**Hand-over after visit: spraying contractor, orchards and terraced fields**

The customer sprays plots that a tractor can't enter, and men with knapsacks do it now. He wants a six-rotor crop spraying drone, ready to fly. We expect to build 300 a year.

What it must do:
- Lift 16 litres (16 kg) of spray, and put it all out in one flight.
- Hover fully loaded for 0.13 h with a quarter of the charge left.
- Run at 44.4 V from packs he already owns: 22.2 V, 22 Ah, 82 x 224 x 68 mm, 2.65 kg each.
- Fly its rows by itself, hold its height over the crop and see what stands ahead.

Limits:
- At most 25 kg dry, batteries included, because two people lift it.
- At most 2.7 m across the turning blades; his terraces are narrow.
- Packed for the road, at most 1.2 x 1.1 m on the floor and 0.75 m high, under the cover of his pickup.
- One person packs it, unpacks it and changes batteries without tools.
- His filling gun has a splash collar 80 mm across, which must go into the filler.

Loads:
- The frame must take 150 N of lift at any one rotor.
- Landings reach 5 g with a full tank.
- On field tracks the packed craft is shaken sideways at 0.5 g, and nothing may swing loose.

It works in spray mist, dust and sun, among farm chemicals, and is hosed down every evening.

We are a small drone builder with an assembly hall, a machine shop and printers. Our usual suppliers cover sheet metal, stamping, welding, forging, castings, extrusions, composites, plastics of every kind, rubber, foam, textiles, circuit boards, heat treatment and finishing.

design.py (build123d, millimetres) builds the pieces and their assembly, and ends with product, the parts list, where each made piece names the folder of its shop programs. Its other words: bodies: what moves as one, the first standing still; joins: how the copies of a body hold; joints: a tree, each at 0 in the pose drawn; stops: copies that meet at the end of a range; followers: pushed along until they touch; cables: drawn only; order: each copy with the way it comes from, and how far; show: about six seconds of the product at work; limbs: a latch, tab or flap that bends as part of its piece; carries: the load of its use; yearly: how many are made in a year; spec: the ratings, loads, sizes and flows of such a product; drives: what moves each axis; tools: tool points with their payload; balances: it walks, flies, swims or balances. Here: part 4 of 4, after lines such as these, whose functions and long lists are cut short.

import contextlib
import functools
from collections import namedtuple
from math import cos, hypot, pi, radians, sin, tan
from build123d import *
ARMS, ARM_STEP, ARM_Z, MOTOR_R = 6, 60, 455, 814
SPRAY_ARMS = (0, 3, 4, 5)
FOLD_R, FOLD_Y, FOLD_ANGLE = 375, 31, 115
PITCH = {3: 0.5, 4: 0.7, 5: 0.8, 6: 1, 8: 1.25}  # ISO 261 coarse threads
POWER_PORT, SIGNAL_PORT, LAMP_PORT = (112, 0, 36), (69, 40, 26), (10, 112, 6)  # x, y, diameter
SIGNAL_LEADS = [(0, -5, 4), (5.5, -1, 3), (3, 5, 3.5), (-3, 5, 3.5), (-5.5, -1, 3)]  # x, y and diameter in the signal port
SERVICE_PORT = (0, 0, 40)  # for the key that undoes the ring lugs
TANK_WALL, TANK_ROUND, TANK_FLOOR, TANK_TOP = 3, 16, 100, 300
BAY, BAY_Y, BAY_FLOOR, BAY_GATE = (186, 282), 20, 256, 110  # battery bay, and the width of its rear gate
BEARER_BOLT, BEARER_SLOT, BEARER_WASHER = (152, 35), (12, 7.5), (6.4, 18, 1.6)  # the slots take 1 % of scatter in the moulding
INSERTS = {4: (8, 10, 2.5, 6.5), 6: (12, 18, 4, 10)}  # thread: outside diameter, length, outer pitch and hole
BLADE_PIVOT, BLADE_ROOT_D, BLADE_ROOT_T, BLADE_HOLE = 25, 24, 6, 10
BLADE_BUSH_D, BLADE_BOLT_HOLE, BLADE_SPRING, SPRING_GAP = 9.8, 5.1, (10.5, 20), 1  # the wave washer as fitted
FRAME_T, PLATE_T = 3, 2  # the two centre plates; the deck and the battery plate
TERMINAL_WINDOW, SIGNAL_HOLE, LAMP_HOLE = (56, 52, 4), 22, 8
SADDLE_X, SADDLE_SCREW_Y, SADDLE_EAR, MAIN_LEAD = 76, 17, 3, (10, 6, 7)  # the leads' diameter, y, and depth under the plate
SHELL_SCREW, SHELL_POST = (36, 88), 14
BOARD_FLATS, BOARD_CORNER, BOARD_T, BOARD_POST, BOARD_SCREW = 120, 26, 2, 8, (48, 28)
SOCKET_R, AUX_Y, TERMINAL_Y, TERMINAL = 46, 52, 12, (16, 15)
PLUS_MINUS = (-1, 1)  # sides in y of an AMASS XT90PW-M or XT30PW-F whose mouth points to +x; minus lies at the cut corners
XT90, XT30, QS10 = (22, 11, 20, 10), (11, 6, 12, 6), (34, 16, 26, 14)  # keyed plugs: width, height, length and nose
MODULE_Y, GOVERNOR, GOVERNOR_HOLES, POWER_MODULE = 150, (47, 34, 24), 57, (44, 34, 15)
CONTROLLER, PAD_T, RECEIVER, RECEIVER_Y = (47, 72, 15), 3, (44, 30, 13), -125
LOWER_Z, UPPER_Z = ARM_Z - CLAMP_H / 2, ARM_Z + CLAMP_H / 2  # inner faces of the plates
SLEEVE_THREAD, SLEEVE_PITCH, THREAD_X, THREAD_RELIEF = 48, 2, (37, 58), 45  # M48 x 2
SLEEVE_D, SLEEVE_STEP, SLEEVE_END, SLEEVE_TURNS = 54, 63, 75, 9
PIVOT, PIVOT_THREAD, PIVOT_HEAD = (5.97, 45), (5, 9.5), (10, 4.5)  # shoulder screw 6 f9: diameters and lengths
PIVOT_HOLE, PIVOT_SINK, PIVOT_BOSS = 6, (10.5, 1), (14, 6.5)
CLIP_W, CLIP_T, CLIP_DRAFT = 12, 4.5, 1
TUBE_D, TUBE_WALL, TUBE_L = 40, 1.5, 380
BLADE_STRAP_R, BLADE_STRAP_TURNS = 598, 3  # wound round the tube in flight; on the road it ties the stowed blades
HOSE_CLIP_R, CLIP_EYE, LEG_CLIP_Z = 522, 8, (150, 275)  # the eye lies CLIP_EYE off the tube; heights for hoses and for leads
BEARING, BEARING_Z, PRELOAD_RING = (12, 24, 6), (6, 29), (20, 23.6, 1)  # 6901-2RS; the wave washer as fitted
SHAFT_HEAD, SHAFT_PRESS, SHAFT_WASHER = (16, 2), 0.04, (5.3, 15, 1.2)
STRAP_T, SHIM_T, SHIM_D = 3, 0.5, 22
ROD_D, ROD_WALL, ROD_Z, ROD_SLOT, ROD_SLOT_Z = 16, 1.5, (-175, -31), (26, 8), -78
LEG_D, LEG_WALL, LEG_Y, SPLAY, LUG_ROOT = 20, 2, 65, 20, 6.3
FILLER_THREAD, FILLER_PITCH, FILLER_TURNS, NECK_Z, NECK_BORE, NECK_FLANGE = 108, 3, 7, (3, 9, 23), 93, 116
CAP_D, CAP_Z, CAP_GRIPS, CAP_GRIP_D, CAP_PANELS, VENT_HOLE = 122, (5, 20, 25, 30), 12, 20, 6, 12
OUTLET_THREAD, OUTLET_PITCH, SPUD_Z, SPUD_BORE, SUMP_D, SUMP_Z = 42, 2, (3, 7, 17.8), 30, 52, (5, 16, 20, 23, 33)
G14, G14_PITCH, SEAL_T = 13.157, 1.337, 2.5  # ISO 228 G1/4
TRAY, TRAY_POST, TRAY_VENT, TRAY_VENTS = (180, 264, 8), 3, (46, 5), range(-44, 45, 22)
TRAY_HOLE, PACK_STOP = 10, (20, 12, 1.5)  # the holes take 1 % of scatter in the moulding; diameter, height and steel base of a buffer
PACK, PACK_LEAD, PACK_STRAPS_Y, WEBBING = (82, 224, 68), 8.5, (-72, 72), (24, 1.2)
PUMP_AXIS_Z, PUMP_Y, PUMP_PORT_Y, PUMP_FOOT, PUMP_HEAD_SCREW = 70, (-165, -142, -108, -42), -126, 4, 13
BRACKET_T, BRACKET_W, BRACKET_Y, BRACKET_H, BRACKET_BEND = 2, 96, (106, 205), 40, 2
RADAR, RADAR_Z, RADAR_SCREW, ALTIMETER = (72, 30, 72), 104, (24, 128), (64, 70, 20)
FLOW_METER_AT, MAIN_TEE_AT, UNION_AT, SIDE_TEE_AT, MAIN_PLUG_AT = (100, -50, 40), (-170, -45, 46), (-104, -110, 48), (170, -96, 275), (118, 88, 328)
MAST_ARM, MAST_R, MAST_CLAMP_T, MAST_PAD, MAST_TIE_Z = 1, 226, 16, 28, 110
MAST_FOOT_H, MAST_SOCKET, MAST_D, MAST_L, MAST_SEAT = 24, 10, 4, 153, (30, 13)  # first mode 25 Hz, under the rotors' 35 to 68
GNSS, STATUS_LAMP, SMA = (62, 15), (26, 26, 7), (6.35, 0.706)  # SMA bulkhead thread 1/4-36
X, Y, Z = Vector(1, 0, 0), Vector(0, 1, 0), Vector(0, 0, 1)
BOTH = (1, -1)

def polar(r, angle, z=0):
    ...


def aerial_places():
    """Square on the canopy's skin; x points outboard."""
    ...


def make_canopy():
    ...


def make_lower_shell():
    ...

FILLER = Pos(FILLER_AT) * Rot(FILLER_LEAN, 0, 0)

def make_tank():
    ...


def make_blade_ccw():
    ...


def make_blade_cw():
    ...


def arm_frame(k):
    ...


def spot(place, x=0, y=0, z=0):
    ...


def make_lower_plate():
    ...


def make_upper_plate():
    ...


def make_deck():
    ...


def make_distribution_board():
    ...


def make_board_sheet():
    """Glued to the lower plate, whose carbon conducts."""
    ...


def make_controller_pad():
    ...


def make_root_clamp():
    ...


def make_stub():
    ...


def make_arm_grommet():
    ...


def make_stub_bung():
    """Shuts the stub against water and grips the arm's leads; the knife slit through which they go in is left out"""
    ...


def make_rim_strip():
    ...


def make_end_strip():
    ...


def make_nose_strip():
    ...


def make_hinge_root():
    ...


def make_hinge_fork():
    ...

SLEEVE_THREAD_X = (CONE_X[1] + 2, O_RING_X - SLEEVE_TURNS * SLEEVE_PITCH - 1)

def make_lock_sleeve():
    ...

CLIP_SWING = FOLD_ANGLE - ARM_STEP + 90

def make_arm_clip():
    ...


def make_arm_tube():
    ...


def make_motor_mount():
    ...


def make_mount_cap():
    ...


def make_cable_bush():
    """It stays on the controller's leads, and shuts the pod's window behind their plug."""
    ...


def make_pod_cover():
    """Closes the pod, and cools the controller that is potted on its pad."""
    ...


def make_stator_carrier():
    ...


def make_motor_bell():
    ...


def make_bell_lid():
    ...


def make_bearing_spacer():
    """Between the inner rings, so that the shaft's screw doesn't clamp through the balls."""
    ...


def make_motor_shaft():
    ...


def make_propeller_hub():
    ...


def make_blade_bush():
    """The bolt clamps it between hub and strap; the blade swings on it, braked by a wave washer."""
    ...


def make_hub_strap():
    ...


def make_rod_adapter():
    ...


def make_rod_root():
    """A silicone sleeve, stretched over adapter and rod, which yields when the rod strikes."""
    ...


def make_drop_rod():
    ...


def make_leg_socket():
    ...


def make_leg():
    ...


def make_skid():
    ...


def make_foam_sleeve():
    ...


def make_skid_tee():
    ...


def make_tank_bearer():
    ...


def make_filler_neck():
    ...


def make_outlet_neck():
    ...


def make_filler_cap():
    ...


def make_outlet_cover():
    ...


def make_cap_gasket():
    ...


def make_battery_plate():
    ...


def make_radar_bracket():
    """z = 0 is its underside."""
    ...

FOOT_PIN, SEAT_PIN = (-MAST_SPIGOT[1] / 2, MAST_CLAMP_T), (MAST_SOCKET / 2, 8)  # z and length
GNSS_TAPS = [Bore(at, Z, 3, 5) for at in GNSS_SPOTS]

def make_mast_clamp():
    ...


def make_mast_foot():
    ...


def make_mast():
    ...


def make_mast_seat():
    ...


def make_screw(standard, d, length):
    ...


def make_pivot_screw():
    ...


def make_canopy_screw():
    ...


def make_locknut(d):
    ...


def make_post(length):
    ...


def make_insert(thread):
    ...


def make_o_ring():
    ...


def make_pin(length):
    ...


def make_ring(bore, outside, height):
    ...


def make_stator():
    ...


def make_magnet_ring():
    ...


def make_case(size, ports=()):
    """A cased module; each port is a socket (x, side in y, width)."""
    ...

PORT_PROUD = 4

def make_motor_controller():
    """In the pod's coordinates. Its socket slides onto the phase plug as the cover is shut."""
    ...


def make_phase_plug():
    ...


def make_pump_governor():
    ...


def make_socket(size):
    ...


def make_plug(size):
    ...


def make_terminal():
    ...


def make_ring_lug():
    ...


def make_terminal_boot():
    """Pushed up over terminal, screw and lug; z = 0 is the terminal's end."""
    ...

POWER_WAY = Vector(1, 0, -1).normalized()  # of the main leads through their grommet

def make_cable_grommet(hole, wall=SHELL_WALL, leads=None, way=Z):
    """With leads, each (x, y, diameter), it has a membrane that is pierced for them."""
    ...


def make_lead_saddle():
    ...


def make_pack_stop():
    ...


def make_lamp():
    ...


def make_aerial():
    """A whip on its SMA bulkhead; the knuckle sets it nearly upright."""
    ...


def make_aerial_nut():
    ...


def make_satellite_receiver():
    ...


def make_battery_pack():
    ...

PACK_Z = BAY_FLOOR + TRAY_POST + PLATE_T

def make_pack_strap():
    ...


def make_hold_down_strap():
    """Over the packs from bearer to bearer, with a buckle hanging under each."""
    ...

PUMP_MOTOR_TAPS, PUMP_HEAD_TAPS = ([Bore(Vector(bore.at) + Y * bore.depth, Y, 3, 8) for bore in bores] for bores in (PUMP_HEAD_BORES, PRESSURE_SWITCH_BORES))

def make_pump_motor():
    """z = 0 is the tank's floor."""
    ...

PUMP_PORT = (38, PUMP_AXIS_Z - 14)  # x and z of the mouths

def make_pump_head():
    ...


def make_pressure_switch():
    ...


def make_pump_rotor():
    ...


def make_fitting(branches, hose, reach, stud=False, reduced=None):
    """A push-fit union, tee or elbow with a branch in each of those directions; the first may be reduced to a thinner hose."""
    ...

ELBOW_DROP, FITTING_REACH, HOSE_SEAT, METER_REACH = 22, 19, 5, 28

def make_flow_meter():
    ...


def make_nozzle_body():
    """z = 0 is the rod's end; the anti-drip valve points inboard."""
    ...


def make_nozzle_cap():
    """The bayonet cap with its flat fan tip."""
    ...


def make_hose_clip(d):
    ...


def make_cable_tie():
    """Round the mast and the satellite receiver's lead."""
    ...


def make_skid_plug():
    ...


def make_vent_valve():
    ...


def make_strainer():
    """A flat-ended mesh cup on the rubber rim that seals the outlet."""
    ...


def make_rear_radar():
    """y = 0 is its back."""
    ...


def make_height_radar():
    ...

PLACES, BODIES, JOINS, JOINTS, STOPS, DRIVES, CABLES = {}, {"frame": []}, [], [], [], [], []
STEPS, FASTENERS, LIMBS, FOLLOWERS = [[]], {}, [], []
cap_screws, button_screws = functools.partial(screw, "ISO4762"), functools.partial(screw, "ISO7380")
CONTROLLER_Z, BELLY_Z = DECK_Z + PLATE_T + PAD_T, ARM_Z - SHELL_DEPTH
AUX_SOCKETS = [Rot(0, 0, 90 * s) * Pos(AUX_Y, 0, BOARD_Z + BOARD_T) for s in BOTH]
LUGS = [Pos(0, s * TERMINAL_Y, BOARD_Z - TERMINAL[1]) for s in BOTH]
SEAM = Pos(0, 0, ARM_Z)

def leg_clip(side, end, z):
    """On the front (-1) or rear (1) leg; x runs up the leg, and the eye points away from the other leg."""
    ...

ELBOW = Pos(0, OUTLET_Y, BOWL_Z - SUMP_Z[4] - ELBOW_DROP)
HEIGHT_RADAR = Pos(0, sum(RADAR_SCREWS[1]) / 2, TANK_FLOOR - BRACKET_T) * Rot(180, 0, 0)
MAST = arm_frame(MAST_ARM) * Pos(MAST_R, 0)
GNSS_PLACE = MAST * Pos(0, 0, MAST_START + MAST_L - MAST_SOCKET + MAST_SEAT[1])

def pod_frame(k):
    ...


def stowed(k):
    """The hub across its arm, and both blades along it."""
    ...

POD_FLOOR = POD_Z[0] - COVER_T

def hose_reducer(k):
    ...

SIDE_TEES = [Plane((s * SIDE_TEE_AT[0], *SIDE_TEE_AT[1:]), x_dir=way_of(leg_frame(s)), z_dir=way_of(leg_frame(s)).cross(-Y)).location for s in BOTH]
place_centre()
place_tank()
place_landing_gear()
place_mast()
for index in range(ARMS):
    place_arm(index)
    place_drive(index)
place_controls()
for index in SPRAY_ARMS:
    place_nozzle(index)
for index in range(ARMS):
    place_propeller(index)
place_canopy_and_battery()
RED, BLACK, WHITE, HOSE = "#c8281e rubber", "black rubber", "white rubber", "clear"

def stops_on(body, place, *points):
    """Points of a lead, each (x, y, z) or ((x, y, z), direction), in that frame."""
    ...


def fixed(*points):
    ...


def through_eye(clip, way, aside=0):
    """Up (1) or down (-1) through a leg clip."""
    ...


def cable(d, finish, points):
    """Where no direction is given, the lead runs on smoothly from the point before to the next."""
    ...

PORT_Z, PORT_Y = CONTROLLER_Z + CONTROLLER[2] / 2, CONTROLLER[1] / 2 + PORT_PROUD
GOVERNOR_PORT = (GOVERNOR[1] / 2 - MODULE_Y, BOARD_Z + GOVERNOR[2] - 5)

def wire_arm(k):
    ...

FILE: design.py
def wire_body():
    plug_x, plug_y, plug_z = MAIN_PLUG_AT
    plug_z, rear, top = plug_z + QS10[1] / 2, BAY_Y + PACK[1] / 2 - 1.5, PACK_Z + PACK[2] - 18
    (d, y, depth), pole, back = MAIN_LEAD, 8, plug_y - QS10[2] - 1.5 * QS10[3]
    # From the board's terminals to the outer poles of the two main plugs; a link between their inner poles sets the packs in series
    across = [((x, -y, plug_z + 18), -X) for x in (88, -88)]
    for s, finish in zip(BOTH, (RED, BLACK)):
        cable(d, finish, stops_on("frame", LUGS[s < 0], ((22, 0, -2), X))
              + fixed(*(((SADDLE_X + dx, s * y, LOWER_Z - FRAME_T - depth), X) for dx in (-8, 8)), ((POWER_PORT[0], s * y, BELLY_Z), POWER_WAY),
                      ((plug_x + 5, s * y, 387), -Z), *(across if s < 0 else ()), ((s * (plug_x + pole), back, plug_z), Y)))
    cable(d, BLACK, fixed(((plug_x - pole, back, plug_z), -Y), *(((x, 9, plug_z + 2), -X) for x in (78, -78)), ((pole - plug_x, back, plug_z), Y)))
    # Each pack's own pair, to its socket
    for s in BOTH:
        for side, finish in zip(BOTH, (RED, BLACK)):
            start, end = s * PACK[0] / 2 - side * pole, s * plug_x + side * pole
            cable(PACK_LEAD, finish, fixed(((start, rear, top), Y), (((start + end) / 2, rear + abs(end - start) / 2, (top + plug_z) / 2), (s, 0, 0.3)),
                                           ((end, rear, plug_z), -Y), ((end, plug_y + 4, plug_z), -Y)))
    # Board to the power module and the governor
    for place, depth in zip(AUX_SOCKETS, (POWER_MODULE[1], GOVERNOR[1])):
        for s, finish in zip(PLUS_MINUS, (RED, BLACK)):
            cable(2.5, finish, stops_on("frame", place, ((XT30[2] + 1.5 * XT30[3], s * 2.5, XT30[1] / 2), X), ((MODULE_Y - depth / 2 - AUX_Y, s * 4, 2), X)))
    # The controller's supply, the governor's signal, the receiver, its aerials and the status lamp
    cable(3, BLACK, fixed(((-10, PORT_Y, PORT_Z), Y), ((-10, 84, 482), -Z), ((-6, 110, 464), Y), ((-6, MODULE_Y - 5, LOWER_Z + POWER_MODULE[2]), -Z)))
    cable(2.5, WHITE, fixed(((10, -PORT_Y, PORT_Z), -Y), ((10, -84, 484), -Z), ((6, -110, GOVERNOR_PORT[1]), -Y), ((6, *GOVERNOR_PORT), -Y)))
    receiver_z = UPPER_Z + FRAME_T + RECEIVER[2] / 2
    cable(2.5, WHITE, fixed(((-8, -PORT_Y, PORT_Z), -Y), ((-8, -70, PORT_Z), -Y), ((-8, RECEIVER_Y + RECEIVER[1] / 2 + PORT_PROUD, receiver_z), -Y)))
    for s, place in zip(BOTH, aerial_places()):
        cable(1.8, BLACK, fixed(((s * RECEIVER[0] / 2, RECEIVER_Y, receiver_z + 2), X * s), (s * 72, -92, 494), ((s * 82, -50, 500), Y)) + stops_on("frame", SEAM * place, ((0, 0, -8), Z)))
    cable(2.5, BLACK, fixed(((0, PORT_Y, PORT_Z), Y), ((8, 84, 482), -Z), ((*LAMP_PORT[:2], LOWER_Z + 5), -Z), ((*LAMP_PORT[:2], BELLY_Z), -Z)))

    def down_the_port(lead, *above):
        dx, dy, _ = SIGNAL_LEADS[lead]
        return [((SIGNAL_PORT[0] + dx, SIGNAL_PORT[1] + dy, z), -Z) for z in (*above, LOWER_Z + 25, BELLY_Z - 6)]

    def from_controller(y, lead):
        return [((CONTROLLER[0] / 2, y, PORT_Z + 4), X), *down_the_port(lead, UPPER_Z)]

    # Down the left side: pump, flow meter and both radars; the satellite receiver's lead climbs its mast
    cable(4, BLACK, fixed(((-8, *GOVERNOR_PORT), Y), ((-6, -95, 468), Y), (30, -30, 472), (52, 20, 472), *down_the_port(0), (112, 42, 380), (158, 44, 330),
                          (199, 44, 245), (190, 34, 175), (140, 8, 110), (60, -8, 76), ((12, PUMP_Y[3], PUMP_AXIS_Z), -Y)))
    for dz in (0, 3):  # the pressure switch lies in the pump's plus lead
        cable(2, RED, fixed(((22, PUMP_Y[2] + 8, PUMP_AXIS_Z + dz), X), ((36, PUMP_PORT_Y, PUMP_AXIS_Z + dz + 2), -Y), ((16, PUMP_Y[1] - 10, PUMP_AXIS_Z + dz - 7), -X)))
    cable(3, BLACK, fixed(*from_controller(6, 1), (114, 47, 382), (160, 49, 330), (199, 49, 245), (192, 40, 172), (140, -20, 100), ((*FLOW_METER_AT[:2], FLOW_METER_AT[2] + 14), -Z)))
    clip = leg_clip(1, 1, LEG_CLIP_Z[1])
    cable(3.5, BLACK, fixed(*from_controller(10, 2), (100, 84, 378), (150, 84, 340)) + through_eye(clip, -1, -2)
          + fixed((179, 94, 240), (168, 94, 187), (143, 96, 135), (98, 115, 92), ((ALTIMETER[0] / 2, HEIGHT_RADAR.position.Y, HEIGHT_RADAR.position.Z - 12), -X)))
    cable(3.5, BLACK, fixed(*from_controller(14, 3), (98, 90, 380), (150, 90, 343)) + through_eye(clip, -1, 2)
          + fixed((174, 103, 243), (162, 129, 228), (138, 184, 206), (108, 209, 195), (48, 210, 174), ((24, BRACKET_Y[1] + RADAR[1] / 2, RADAR_Z + RADAR[2] / 2), -Z)))
    cable(3, BLACK, fixed(*from_controller(30, 4), (66, 80, 394), (72, 180, 404))
          + stops_on("frame", MAST, ((16, 30, -10), Z), (20, 18, 36), (12, 0, 72), (((MAST_D + 3) / 2, 0, MAST_TIE_Z), Z), (24, 18, 148), (polar(GNSS[0] / 2 + 13, 34, 168), Z))
          + stops_on("frame", GNSS_PLACE, (polar(GNSS[0] / 2, 34, 6), polar(-1, 34))))


def out_of(fitting, branch, body="frame", mouth=FITTING_REACH):
    """The end of a hose that is pushed home in that branch."""
    return stops_on(body, fitting, *((tuple(branch * reach), branch) for reach in (HOSE_SEAT, mouth)))


def into(*port):
    return [(body, at, -way) for body, at, way in out_of(*port)[::-1]]


def lay_hoses():
    meter, main, union = Pos(FLOW_METER_AT), PLACES["Hose tee"][0], PLACES["Hose union"][0]
    inlet, outlet = (Pos(s * (PUMP_PORT[0] - FITTING_REACH), PUMP_PORT_Y, PUMP_PORT[1]) for s in BOTH)
    cable(10, HOSE, out_of(ELBOW, X) + into(meter, Y, "frame", METER_REACH))
    cable(10, HOSE, out_of(meter, -Y, "frame", METER_REACH) + into(inlet, X))
    cable(8, HOSE, out_of(outlet, -X) + into(union, -X))
    cable(8, HOSE, out_of(union, X) + into(main, Y))
    feeds = [out_of(main, -X) + fixed((-60, -8, 56), (60, 6, 62), (165, -40, 84)), out_of(main, X)]
    for s, tee, feed in zip(BOTH, SIDE_TEES, feeds):
        cable(8, HOSE, feed + fixed((s * 228, -83, 112)) + through_eye(leg_clip(s, -1, LEG_CLIP_Z[0]), 1) + stops_on("frame", tee, ((-55, 0, 0), X)) + into(tee, -X))
    for k in SPRAY_ARMS:
        arm, tee, side_arm = f"arm {k + 1}", SIDE_TEES[pod_frame(k).position.X < 0], k % 3 == 0
        under_sleeve = [(FOLD_R + SLEEVE_STEP, 0, -SLEEVE_D / 2 - CLIP_EYE)] * side_arm
        along_tube = [((HOSE_CLIP_R + dx, 0, -TUBE_D / 2 - CLIP_EYE - sag), X) for dx, sag in ((-8, 0), (170, CLIP_T))]  # the next arm's clip goes in above it
        cable(8, HOSE, out_of(tee, X if side_arm else Y) + stops_on(arm, arm_frame(k), *under_sleeve, *along_tube) + into(hose_reducer(k), -X, arm))
        cable(6, HOSE, out_of(hose_reducer(k), X, arm)
              + stops_on(arm, pod_frame(k) * Pos(0, 0, POD_FLOOR), ((0, 0, ROD_SLOT_Z - 24), -Z), ((0, 0, ROD_Z[0] + 12), -Z)))  # goes on over the nozzle's barb


for index in range(ARMS):
    wire_arm(index)
wire_body()
lay_hoses()


def copies(piece, part):
    return [place * part for place in PLACES[piece]]


if __name__ == "__main__":
    assembly = Compound(children=[
        *copies("Canopy", make_canopy()),  # Canopy
        *copies("Lower shell", make_lower_shell()),  # Lower shell
        *copies("Rim strip", make_rim_strip()),  # Rim strip
        *copies("End strip", make_end_strip()),  # End strip
        *copies("Nose strip", make_nose_strip()),  # Nose strip
        *copies("Arm grommet", make_arm_grommet()),  # Arm grommet
        *copies("Lower plate", make_lower_plate()),  # Lower plate
        *copies("Upper plate", make_upper_plate()),  # Upper plate
        *copies("Deck", make_deck()),  # Deck
        *copies("Controller pad", make_controller_pad()),  # Controller pad
        *copies("Distribution board", make_distribution_board()),  # Distribution board
        *copies("Board sheet", make_board_sheet()),  # Board sheet
        *copies("Root clamp", make_root_clamp()),  # Root clamp
        *copies("Stub", make_stub()),  # Stub
        *copies("Stub bung", make_stub_bung()),  # Stub bung
        *copies("Hinge root", make_hinge_root()),  # Hinge root
        *copies("Hinge fork", make_hinge_fork()),  # Hinge fork
        *copies("Lock sleeve", make_lock_sleeve()),  # Lock sleeve
        *copies("Arm clip", make_arm_clip()),  # Arm clip
        *copies("Arm tube", make_arm_tube()),  # Arm tube
        *copies("Motor mount", make_motor_mount()),  # Motor mount
        *copies("Mount cap", make_mount_cap()),  # Mount cap
        *copies("Cable bush", make_cable_bush()),  # Cable bush
        *copies("Pod cover", make_pod_cover()),  # Pod cover
        *copies("Stator carrier", make_stator_carrier()),  # Stator carrier
        *copies("Motor bell", make_motor_bell()),  # Motor bell
        *copies("Bell lid", make_bell_lid()),  # Bell lid
        *copies("Motor shaft", make_motor_shaft()),  # Motor shaft
        *copies("Bearing spacer", make_bearing_spacer()),  # Bearing spacer
        *copies("Propeller hub", make_propeller_hub()),  # Propeller hub
        *copies("Hub strap", make_hub_strap()),  # Hub strap
        *copies("Blade bush", make_blade_bush()),  # Blade bush
        *copies("Blade CW", make_blade_cw()),  # Blade CW
        *copies("Blade CCW", make_blade_ccw()),  # Blade CCW
        *copies("Rod adapter", make_rod_adapter()),  # Rod adapter
        *copies("Rod root", make_rod_root()),  # Rod root
        *copies("Drop rod", make_drop_rod()),  # Drop rod
        *copies("Leg socket", make_leg_socket()),  # Leg socket
        *copies("Leg", make_leg()),  # Leg
        *copies("Skid tee", make_skid_tee()),  # Skid tee
        *copies("Skid", make_skid()),  # Skid
        *copies("Foam sleeve", make_foam_sleeve()),  # Foam sleeve
        *copies("Tank bearer", make_tank_bearer()),  # Tank bearer
        *copies("Tank", make_tank()),  # Tank
        *copies("Filler neck", make_filler_neck()),  # Filler neck
        *copies("Filler cap", make_filler_cap()),  # Filler cap
        *copies("Cap gasket", make_cap_gasket()),  # Cap gasket
        *copies("Outlet neck", make_outlet_neck()),  # Outlet neck
        *copies("Outlet cover", make_outlet_cover()),  # Outlet cover
        *copies("Battery plate", make_battery_plate()),  # Battery plate
        *copies("Radar bracket", make_radar_bracket()),  # Radar bracket
        *copies("Mast clamp", make_mast_clamp()),  # Mast clamp
        *copies("Mast foot", make_mast_foot()),  # Mast foot
        *copies("Mast", make_mast()),  # Mast
        *copies("Mast seat", make_mast_seat()),  # Mast seat
        *copies("Stator", make_stator()),  # Stator
        *copies("Magnet ring", make_magnet_ring()),  # Magnet ring
        *copies("Bearing outer ring", make_ring(16.4, *BEARING[1:])),  # Bearing outer ring
        *copies("Bearing inner ring", make_ring(BEARING[0], 15.8, BEARING[2])),  # Bearing inner ring
        *copies("Shaft washer", make_ring(*SHAFT_WASHER)),  # Shaft washer
        *copies("Preload washer", make_ring(*PRELOAD_RING)),  # Preload washer
        *copies("Blade washer", make_ring(BLADE_HOLE, SHIM_D, SHIM_T)),  # Blade washer
        *copies("Blade spring washer", make_ring(*BLADE_SPRING, SPRING_GAP)),  # Blade spring washer
        *copies("Sleeve O-ring", make_o_ring()),  # Sleeve O-ring
        *copies("Motor controller", make_motor_controller()),  # Motor controller
        *copies("Phase plug", make_phase_plug()),  # Phase plug
        *copies("Green lamp", make_lamp()),  # Green lamp
        *copies("Red lamp", make_lamp()),  # Red lamp
        *copies("Flight controller", make_case(CONTROLLER, [(0, s, 36) for s in BOTH])),  # Flight controller
        *copies("Radio receiver", make_case(RECEIVER, [(0, 1, 28)])),  # Radio receiver
        *copies("Power module", make_case(POWER_MODULE)),  # Power module
        *copies("Pump governor", make_pump_governor()),  # Pump governor
        *copies("Status lamp", make_case(STATUS_LAMP)),  # Status lamp
        *copies("Satellite receiver", make_satellite_receiver()),  # Satellite receiver
        *copies("Aerial", make_aerial()),  # Aerial
        *copies("Aerial nut", make_aerial_nut()),  # Aerial nut
        *copies("Rear radar", make_rear_radar()),  # Rear radar
        *copies("Height radar", make_height_radar()),  # Height radar
        *copies("XT90 socket", make_socket(XT90)),  # XT90 socket
        *copies("XT90 plug", make_plug(XT90)),  # XT90 plug
        *copies("XT30 socket", make_socket(XT30)),  # XT30 socket
        *copies("XT30 plug", make_plug(XT30)),  # XT30 plug
        *copies("Main socket", make_socket(QS10)),  # Main socket
        *copies("Main plug", make_plug(QS10)),  # Main plug
        *copies("Power terminal", make_terminal()),  # Power terminal
        *copies("Ring lug", make_ring_lug()),  # Ring lug
        *copies("Terminal boot", make_terminal_boot()),  # Terminal boot
        *copies("Battery pack", make_battery_pack()),  # Battery pack
        *copies("Pack stop", make_pack_stop()),  # Pack stop
        *copies("Pack stop base", make_ring(4.3, PACK_STOP[0], PACK_STOP[2])),  # Pack stop base
        *copies("Pack strap", make_pack_strap()),  # Pack strap
        *copies("Blade strap", make_ring(TUBE_D, TUBE_D + 2 * BLADE_STRAP_TURNS * WEBBING[1], WEBBING[0])),  # Blade strap
        *copies("Hold down strap", make_hold_down_strap()),  # Hold down strap
        *copies("Pump motor", make_pump_motor()),  # Pump motor
        *copies("Pump head", make_pump_head()),  # Pump head
        *copies("Pressure switch", make_pressure_switch()),  # Pressure switch
        *copies("Pump rotor", make_pump_rotor()),  # Pump rotor
        *copies("Flow meter", make_flow_meter()),  # Flow meter
        *copies("Outlet elbow", make_fitting([X], 10, FITTING_REACH, stud=True)),  # Outlet elbow
        *copies("Hose union", make_fitting([X, -X], 8, FITTING_REACH)),  # Hose union
        *copies("Hose reducer", make_fitting([X, -X], 8, FITTING_REACH, reduced=6)),  # Hose reducer
        *copies("Hose tee", make_fitting([X, -X, Y], 8, FITTING_REACH)),  # Hose tee
        *copies("Leg clip", make_hose_clip(LEG_D)),  # Leg clip
        *copies("Cable tie", make_cable_tie()),  # Cable tie
        *copies("Lead saddle", make_lead_saddle()),  # Lead saddle
        *copies("Hose clip", make_hose_clip(TUBE_D)),  # Hose clip
        *copies("Nozzle body", make_nozzle_body()),  # Nozzle body
        *copies("Nozzle cap", make_nozzle_cap()),  # Nozzle cap
        *copies("Strainer", make_strainer()),  # Strainer
        *copies("Vent valve", make_vent_valve()),  # Vent valve
        *copies("Skid plug", make_skid_plug()),  # Skid plug
        *copies("Power grommet", make_cable_grommet(POWER_PORT[2], leads=[(0, s * MAIN_LEAD[1], MAIN_LEAD[0]) for s in BOTH], way=POWER_WAY)),  # Power grommet
        *copies("Signal grommet", make_cable_grommet(SIGNAL_PORT[2], leads=SIGNAL_LEADS)),  # Signal grommet
        *copies("Plate grommet", make_cable_grommet(SIGNAL_HOLE, FRAME_T)),  # Plate grommet
        *copies("Lamp grommet", make_cable_grommet(LAMP_HOLE, FRAME_T)),  # Lamp grommet
        *copies("Blind grommet", make_cable_grommet(SERVICE_PORT[2], leads=[])),  # Blind grommet
        *copies("Short post", make_post(BOARD_POST)),  # Short post
        *copies("Long post", make_post(SHELL_POST)),  # Long post
        *copies("Plate spacer", make_ring(4.3, 18, TRAY_POST)),  # Plate spacer
        *copies("Bearer washer", make_ring(*BEARER_WASHER)),  # Bearer washer
        *copies("Insert M4", make_insert(4)),  # Insert M4
        *copies("Insert M6", make_insert(6)),  # Insert M6
        *copies("Foot pin", make_pin(FOOT_PIN[1])),  # Foot pin
        *copies("Seat pin", make_pin(SEAT_PIN[1])),  # Seat pin
        *copies("Receiver screw", make_screw("ISO7380", 3, 6)),  # Receiver screw
        *copies("Pivot screw", make_pivot_screw()),  # Pivot screw
        *copies("Canopy screw", make_canopy_screw()),  # Canopy screw
        *copies("Locknut M3", make_locknut(3)),  # Locknut M3
        *copies("Locknut M4", make_locknut(4)),  # Locknut M4
        *copies("Locknut M5", make_locknut(5)),  # Locknut M5
        *copies("Button screw M3x5", make_screw("ISO7380", 3, 5)),  # Button screw M3x5
        *copies("Button screw M3x6", make_screw("ISO7380", 3, 6)),  # Button screw M3x6
        *copies("Button screw M3x8", make_screw("ISO7380", 3, 8)),  # Button screw M3x8
        *copies("Button screw M3x12", make_screw("ISO7380", 3, 12)),  # Button screw M3x12
        *copies("Button screw M3x30", make_screw("ISO7380", 3, 30)),  # Button screw M3x30
        *copies("Button screw M4x10", make_screw("ISO7380", 4, 10)),  # Button screw M4x10
        *copies("Button screw M4x16", make_screw("ISO7380", 4, 16)),  # Button screw M4x16
        *copies("Button screw M5x10", make_screw("ISO7380", 5, 10)),  # Button screw M5x10
        *copies("Button screw M5x22", make_screw("ISO7380", 5, 22)),  # Button screw M5x22
        *copies("Button screw M6x10", make_screw("ISO7380", 6, 10)),  # Button screw M6x10
        *copies("Button screw M6x16", make_screw("ISO7380", 6, 16)),  # Button screw M6x16
        *copies("Cap screw M3x8", make_screw("ISO4762", 3, 8)),  # Cap screw M3x8
        *copies("Cap screw M3x10", make_screw("ISO4762", 3, 10)),  # Cap screw M3x10
        *copies("Cap screw M3x12", make_screw("ISO4762", 3, 12)),  # Cap screw M3x12
        *copies("Cap screw M3x40", make_screw("ISO4762", 3, 40)),  # Cap screw M3x40
        *copies("Cap screw M4x10", make_screw("ISO4762", 4, 10)),  # Cap screw M4x10
        *copies("Cap screw M4x12", make_screw("ISO4762", 4, 12)),  # Cap screw M4x12
        *copies("Cap screw M4x20", make_screw("ISO4762", 4, 20)),  # Cap screw M4x20
        *copies("Cap screw M4x45", make_screw("ISO4762", 4, 45)),  # Cap screw M4x45
    ])


def thread(male, d, pitch, start, end, axis=Z, at=(0, 0, 0)):
    return {"male": male, "d": d, "pitch": pitch, "from": Vector(at) + axis * start, "to": Vector(at) + axis * end}


def tapped(bores):
    return [thread(False, bore.d, PITCH[bore.d], 0, bore.depth, bore.along, bore.at) for bore in bores]


def made(folder, material, finish, *threads):
    return {"folder": folder, "material": material, "finish": finish, **({"threads": threads} if threads else {})}


def bought(name, finish=None, grams=None, **words):
    return {"bought": name, **({"finish": finish} if finish else {}), **({"grams": grams} if grams else {}), **words}


TITANIUM = "titanium Ti-6Al-4V"  # the root clamps take each arm's whole moment
ALLOY, LAMINATE, CARBON_EPOXY = "aluminium 6061-T6", "phenolic laminate", "carbon fibre epoxy"
GREEN, ANODISED, CARBON, DARK, MILKY = "#22c45e plastic", "black anodised", "#1d1e21 plastic", "black plastic", "#ececf0 plastic"
BLADE_GREY, YELLOW, FITTING_BLUE, STAINLESS = "#45474f plastic", "#f0b41e plastic", "#1c2f8c plastic", "stainless steel"
MOTOR_NAME = "frameless outrunner motor 8120, stator and magnet ring, 36 slots, 42 poles, 100 rpm/V, 44.4 V 80 A"
PUMP_MOTOR_NAME = "pump motor with foot and eccentric, 12 V 45 W"
NOZZLE_NAME = "clamp-on spray nozzle with anti-drip valve, bayonet cap and 110-015 fan tip"
BUFFER_NAME = "rubber buffer 20 x 12, bonded to a stainless base, for M4"
ALL = range(1, ARMS + 1)
STOWED = {joint: value for k in range(ARMS) for joint, value in stowed(k).items()}
SPUN = {f"rotor {n}": STOWED[f"rotor {n}"] + (-1440 if n % 2 else 1440) for n in ALL}

product = {
    "name": "Six-rotor crop spraying drone, 16 litres",
    "yearly": 300,
    "pieces": {
        "Canopy": made("canopy", "ASA", GREEN),
        "Lower shell": made("lower_shell", "ASA", GREEN),
        "Rim strip": made("rim_strip", "ASA", GREEN),
        "End strip": made("end_strip", "ASA", GREEN),
        "Nose strip": made("nose_strip", "ASA", GREEN),
        "Arm grommet": made("arm_grommet", "rubber EPDM", BLACK),
        "Lower plate": made("lower_plate", CARBON_EPOXY, CARBON),
        "Upper plate": made("upper_plate", CARBON_EPOXY, CARBON),
        "Deck": made("deck", LAMINATE, CARBON),
        "Controller pad": made("controller_pad", "foam", BLACK),
        "Distribution board": made("distribution_board", "FR4", "green plastic"),
        "Board sheet": made("board_sheet", LAMINATE, CARBON),
        "Root clamp": made("root_clamp", TITANIUM, STAINLESS),  # left bare, it looks like stainless steel
        "Stub": made("stub", "aluminium 6063-T6", ANODISED),
        "Stub bung": made("stub_bung", "rubber EPDM", BLACK),
        "Hinge root": made("hinge_root", ALLOY, ANODISED),
        "Hinge fork": made("hinge_fork", ALLOY, ANODISED, thread(True, SLEEVE_THREAD, SLEEVE_PITCH, *THREAD_X, X)),
        "Lock sleeve": made("lock_sleeve", ALLOY, ANODISED, thread(False, SLEEVE_THREAD, SLEEVE_PITCH, *SLEEVE_THREAD_X)),
        "Arm clip": made("arm_clip", "PA6", DARK),
        "Arm tube": made("arm_tube", LAMINATE, CARBON),
        "Motor mount": made("motor_mount", "aluminium A380", "black paint"),
        "Mount cap": made("mount_cap", "aluminium A380", "black paint"),
        "Cable bush": made("cable_bush", "rubber EPDM", BLACK),
        "Pod cover": made("pod_cover", ALLOY, ANODISED),
        "Stator carrier": made("stator_carrier", ALLOY, "aluminium"),
        "Motor bell": made("motor_bell", ALLOY, ANODISED),
        "Bell lid": made("bell_lid", "aluminium 5052-H32", ANODISED),
        "Motor shaft": made("motor_shaft", "stainless steel 420", "stainless steel"),
        "Bearing spacer": made("bearing_spacer", ALLOY, "aluminium"),
        "Propeller hub": made("propeller_hub", ALLOY, ANODISED),
        "Hub strap": made("hub_strap", ALLOY, ANODISED),
        "Blade bush": made("blade_bush", "stainless steel 303", STAINLESS),
        "Blade CW": made("blade_cw", "PA6-GF30", BLADE_GREY),
        "Blade CCW": made("blade_ccw", "PA6-GF30", BLADE_GREY),
        "Rod adapter": made("rod_adapter", ALLOY, ANODISED),
        "Rod root": made("rod_root", "silicone", BLACK),
        "Drop rod": made("drop_rod", LAMINATE, CARBON),
        "Leg socket": made("leg_socket", ALLOY, ANODISED),
        "Leg": made("leg", CARBON_EPOXY, CARBON),
        "Skid tee": made("skid_tee", ALLOY, ANODISED),
        "Skid": made("skid", CARBON_EPOXY, CARBON),
        "Foam sleeve": made("foam_sleeve", "foam", BLACK),
        "Tank bearer": made("tank_bearer", ALLOY, ANODISED),
        "Tank": made("tank", "HDPE", MILKY),
        "Filler neck": made("filler_neck", "HDPE", MILKY, thread(True, FILLER_THREAD, FILLER_PITCH, *NECK_Z[1:])),
        "Filler cap": made("filler_cap", "HDPE", DARK, thread(False, FILLER_THREAD, FILLER_PITCH, *CAP_Z[:2])),
        "Cap gasket": made("cap_gasket", "rubber FKM", BLACK),
        "Outlet neck": made("outlet_neck", "HDPE", MILKY, thread(True, OUTLET_THREAD, OUTLET_PITCH, *SPUD_Z[1:])),
        "Outlet cover": made("outlet_cover", "HDPE", MILKY, thread(False, OUTLET_THREAD, OUTLET_PITCH, *SUMP_Z[:2])),
        "Battery plate": made("battery_plate", LAMINATE, CARBON),
        "Radar bracket": made("radar_bracket", "aluminium 5052-H32", "aluminium"),
        "Mast clamp": made("mast_clamp", ALLOY, ANODISED),
        "Mast foot": made("mast_foot", ALLOY, ANODISED),
        "Mast": made("mast", "aluminium 7075-T6", "aluminium"),
        "Mast seat": made("mast_seat", ALLOY, ANODISED),
        "Stator": bought(MOTOR_NAME, "copper", 350),
        "Magnet ring": bought(MOTOR_NAME, "black paint", 150),
        "Bearing outer ring": bought("BEARING 6901"),  # sealed, 2RS
        "Bearing inner ring": bought("BEARING 6901"),
        "Shaft washer": bought("ISO 7093 large washer M5, stainless", "stainless steel", 1.5),
        "Preload washer": bought("bearing preload wave washer 20 x 23.6, 2 high when free, 40 N at 1", "steel", 0.3),
        "Blade washer": bought("nylon friction washer 10 x 22 x 0.5", DARK, 0.2, material="PA6"),
        "Blade spring washer": bought("stainless wave spring washer 10.5 x 20, 2 high when free, 60 N at 1", STAINLESS, 0.4),  # brakes with 0.25 N m
        "Sleeve O-ring": bought("ORING 42x2.5"),
        "Motor controller": bought("potted FOC speed controller with phase socket, 50.4 V 80 A", DARK, 72),
        "Phase plug": bought("three-pole bullet plug, 80 A", YELLOW, 4),
        "Green lamp": bought("LED position lamp, green, 5 V 0.3 W", "#46d778 plastic", 4),
        "Red lamp": bought("LED position lamp, red, 5 V 0.3 W", "#f0584a plastic", 4),
        "Flight controller": bought("spraying flight controller, three IMUs, two barometers, 5 V 3 W", DARK, 90),
        "Radio receiver": bought("radio receiver 2.4 GHz, 5 V 1 W", DARK, 20),
        "Power module": bought("power module with fuse and voltage sensor, 50.4 V to 5 V 3 A", DARK, 40),
        "Pump governor": bought("pump governor with current limit, 15-60 V to 12 V 6 A", DARK, 55),
        "Status lamp": bought("LED status lamp 5 V 0.5 W", MILKY, 10),
        "Satellite receiver": bought("GNSS receiver with compass, 5 V 0.5 W", "white plastic", 42, threads=tapped(GNSS_TAPS)),
        "Aerial": bought("whip aerial 2.4 GHz on an SMA bulkhead", DARK, 12, threads=[thread(True, *SMA, -8, 0)]),
        "Aerial nut": bought("SMA bulkhead nut 1/4-36", "brass", 0.5, threads=[thread(False, *SMA, 0, 2.5)]),
        "Rear radar": bought("obstacle radar 24 GHz, 5 V 2 W", DARK, 120, threads=[thread(False, 3, PITCH[3], 0, 8, Y, (s * RADAR_SCREW[0], 0, RADAR_SCREW[1] - RADAR_Z)) for s in BOTH]),
        "Height radar": bought("terrain radar 24 GHz, 5 V 1.5 W", DARK, 90),
        "XT90 socket": bought("AMASS XT90PW board socket, 90 A", YELLOW, 9),
        "XT90 plug": bought("AMASS XT90 cable plug, 90 A", YELLOW, 8),
        "XT30 socket": bought("AMASS XT30PW board socket, 15 A", YELLOW, 1.5),
        "XT30 plug": bought("AMASS XT30 cable plug, 15 A", YELLOW, 1),
        "Main socket": bought("QS10 anti-spark battery socket, two-pole, 180 A, 400 A peak", DARK, 30),
        "Main plug": bought("QS10 anti-spark battery plug, two-pole, 180 A, 400 A peak", "#c8281e plastic", 28),
        "Power terminal": bought("solder-in power terminal M6, nine pins, 400 A", "brass", 30, threads=[thread(False, 6, PITCH[6], -TERMINAL[1], 10 - TERMINAL[1])]),
        "Ring lug": bought("insulated crimp ring lug M6, 25 mm2", "zinc steel", 11),
        "Terminal boot": bought("push-on rubber boot for an M6 terminal", BLACK, 3, material="silicone"),
        "Battery pack": bought("lithium polymer battery pack 6S 22.2 V 22 Ah 25C, with protection board and thermistor", "#1846b4 plastic", 2650),
        "Pack stop": bought(BUFFER_NAME, BLACK, 3, material="rubber EPDM"),
        "Pack stop base": bought(BUFFER_NAME, STAINLESS, 3.5),
        "Pack strap": bought("hook-and-loop strap 24 x 520", BLACK, 12, material="fabric"),
        "Blade strap": bought("hook-and-loop strap 24 x 400", BLACK, 9, material="fabric"),
        "Hold down strap": bought("webbing strap 24 x 520 with two buckles", BLACK, 25, material="fabric"),
        "Pump motor": bought(PUMP_MOTOR_NAME, DARK, 190, threads=tapped(PUMP_MOTOR_TAPS)),
        "Pump head": bought("diaphragm pump head, 5 l/min, 3.5 bar", "#9ba0a4 plastic", 95, threads=tapped(PUMP_HEAD_TAPS)),
        "Pressure switch": bought("pressure cut-out for the pump head, 3.5 bar, 12 V 10 A", DARK, 23),
        "Pump rotor": bought(PUMP_MOTOR_NAME, "steel", 80),
        "Flow meter": bought("inline turbine flow meter for 10 mm hose, 5 V", DARK, 40),
        "Outlet elbow": bought("push-fit swivel elbow G1/4 to 10 mm hose", FITTING_BLUE, 20, threads=[thread(True, G14, G14_PITCH, ELBOW_DROP, ELBOW_DROP + 8)]),
        "Hose union": bought("push-fit hose union 8 mm", FITTING_BLUE, 7),
        "Hose reducer": bought("push-fit hose union, 8 mm to 6 mm", FITTING_BLUE, 7),
        "Hose tee": bought("push-fit hose tee 8 mm", FITTING_BLUE, 11),
        "Leg clip": bought("hose clip, 8 mm hose on 20 mm tube", DARK, 2, material="PA6"),
        "Cable tie": bought("nylon cable tie 2.5 x 100", DARK, 0.1, material="PA6"),
        "Lead saddle": bought("strain-relief cord clamp for two 10 mm leads", DARK, 3, material="PA6"),
        "Hose clip": bought("hose clip, 8 mm hose on 40 mm tube", DARK, 3, material="PA6"),
        "Nozzle body": bought(NOZZLE_NAME, DARK, 36),
        "Nozzle cap": bought(NOZZLE_NAME, "#14a578 plastic", 9),

        "Strainer": bought("strainer washer 38 mm, stainless mesh in a rubber rim", BLACK, 4, material="rubber FKM"),
        "Vent valve": bought("snap-in rubber vent valve for a 12 mm hole", BLACK, 3, material="rubber FKM"),
        "Skid plug": bought("ribbed end plug for 20 x 2 tube", BLACK, 3, material="TPE"),
        "Power grommet": bought("rubber membrane grommet for a 36 mm hole", BLACK, 3, material="rubber EPDM"),
        "Signal grommet": bought("rubber membrane grommet for a 26 mm hole", BLACK, 2, material="rubber EPDM"),
        "Plate grommet": bought("rubber grommet for a 22 mm hole", BLACK, 1, material="rubber EPDM"),
        "Lamp grommet": bought("rubber grommet for an 8 mm hole", BLACK, 0.4, material="rubber EPDM"),
        "Blind grommet": bought("blind rubber grommet for a 40 mm hole", BLACK, 4, material="rubber EPDM"),
        "Short post": bought("stainless hexagon spacer M3 x 8, tapped through", STAINLESS, 1.3, threads=[thread(False, 3, PITCH[3], 0, BOARD_POST)]),
        "Long post": bought("stainless hexagon spacer M3 x 14, tapped through", STAINLESS, 2.3, threads=[thread(False, 3, PITCH[3], 0, SHELL_POST)]),
        "Plate spacer": bought("nylon spacer washer 4.3 x 18 x 3", DARK, 0.8, material="PA6"),
        "Bearer washer": bought("ISO 7093 large washer M6, stainless", STAINLESS, 2.8),
        **{f"Insert M{size}": bought(f"DIN 7965 self-tapping insert M{size} x {length}, brass", "brass", material="brass",
                                     threads=[thread(True, d, -pitch, 0, -length), thread(False, size, PITCH[size], 0, -length)]) for size, (d, length, pitch, _) in INSERTS.items()},
        "Foot pin": bought("grooved pin 1.5 x 16, brass", "brass", 0.25, material="brass"),
        "Seat pin": bought("grooved pin 1.5 x 8, brass", "brass", 0.1, material="brass"),
        "Receiver screw": bought("ISO7380 M3x6", "brass", material="brass"),  # no iron near the compass
        "Pivot screw": bought(f"shoulder screw {PIVOT_HOLE} x {PIVOT[1]} with M5 thread, class 12.9, zinc-nickel plated", "zinc steel", 12, threads=[thread(True, PIVOT_THREAD[0], PITCH[PIVOT_THREAD[0]], -PIVOT[1], -PIVOT[1] - PIVOT_THREAD[1])]),
        "Canopy screw": bought("TAPPING 2.9x9.5", STAINLESS),
        "Locknut M3": bought("ISO10511 M3", STAINLESS),
        "Locknut M4": bought("ISO10511 M4", STAINLESS),
        "Locknut M5": bought("ISO7040 M5", STAINLESS),
        **{piece: bought(f"{standard} M{d}x{length}", STAINLESS) for piece, (standard, d, length) in FASTENERS.items()},
    },
    "bodies": BODIES,
    "joins": JOINS,  # every screw in metal that has no locknut is set with medium threadlocker, which no join names
    "joints": JOINTS,
    "stops": STOPS,
    "drives": DRIVES,
    "limbs": LIMBS,
    "followers": FOLLOWERS,
    "balances": True,
    "tools": [{"on": "Tank-1", "at": [0, 0, (TANK_FLOOR + TANK_TOP) / 2], "payload_kg": 16}],
    # 44.4 V; 108 A in loaded hover, 160 A at rated torque, 380 A at the peak, for which each controller is limited to 63 A:
    #   two 6S packs, each on its own main plug, set in series by the craft's 25 mm2 leads; M6 terminals of the distribution board.
    #   Rotors: XT90 socket, 4 mm2 pair through stub, hinge and tube, 80 A controller in the pod, phase plug, three leads to the stator.
    #   Each controller takes its pulses from the flight controller by the white lead, and feeds its pod's lamp. No brakes or encoders.
    # 12 V, 6 A: 5 A fuse, XT30 socket, pump governor, two-core lead down the left side to the pump; pulses by the white lead.
    # 5 V, 3 A: 5 A fuse, XT30 socket, power module, flight controller. Multi-core leads from it feed and read the radio receiver (two aerials
    #   on coaxial leads), the satellite receiver, both radars, the flow meter and the status lamp.
    # The rotors have no fuse, since a blown one would drop the craft; their controllers limit the current.
    # Stop: there is no button. The pilot disarms by radio, a motor stops when its pulses end, and either main plug cuts all rails.
    "cables": CABLES,
    "order": STEPS[0],
    "show": [
        {"move": {**SPUN, "pump": 2880}, "light": True, "seconds": 2.5, "steady": True},
        {"move": {**STOWED, **SPUN, **{f"sleeve {n}": 360 * SLEEVE_TURNS for n in ALL}, **{f"clip {n}": CLIP_SWING for n in ALL}}, "seconds": 1.5},
        {"move": {f"fold {n}": FOLD_ANGLE for n in ALL}, "seconds": 2},
    ],
    "carries": [{"on": ["Tank-1"], "newtons": 160}],
    "spec": {
        "grams": 21200,
        "volts": 44.4, "watts": 4800, "run_hours": 0.13,
        "loads": [{"on": f"Motor mount-{n}", "newtons": 150, "way": [0, 0, 1]} for n in (1, 4)],  # a rotor's thrust at full throttle; all arms are alike
        "flows": [{"of": "water", "bar": 0.02, "in": spot(FILLER, z=NECK_Z[1]), "out": spot(ELBOW, FITTING_REACH - 2)}],
        "mates": [["Outlet cover-1", "G1/4"]],
    },
}
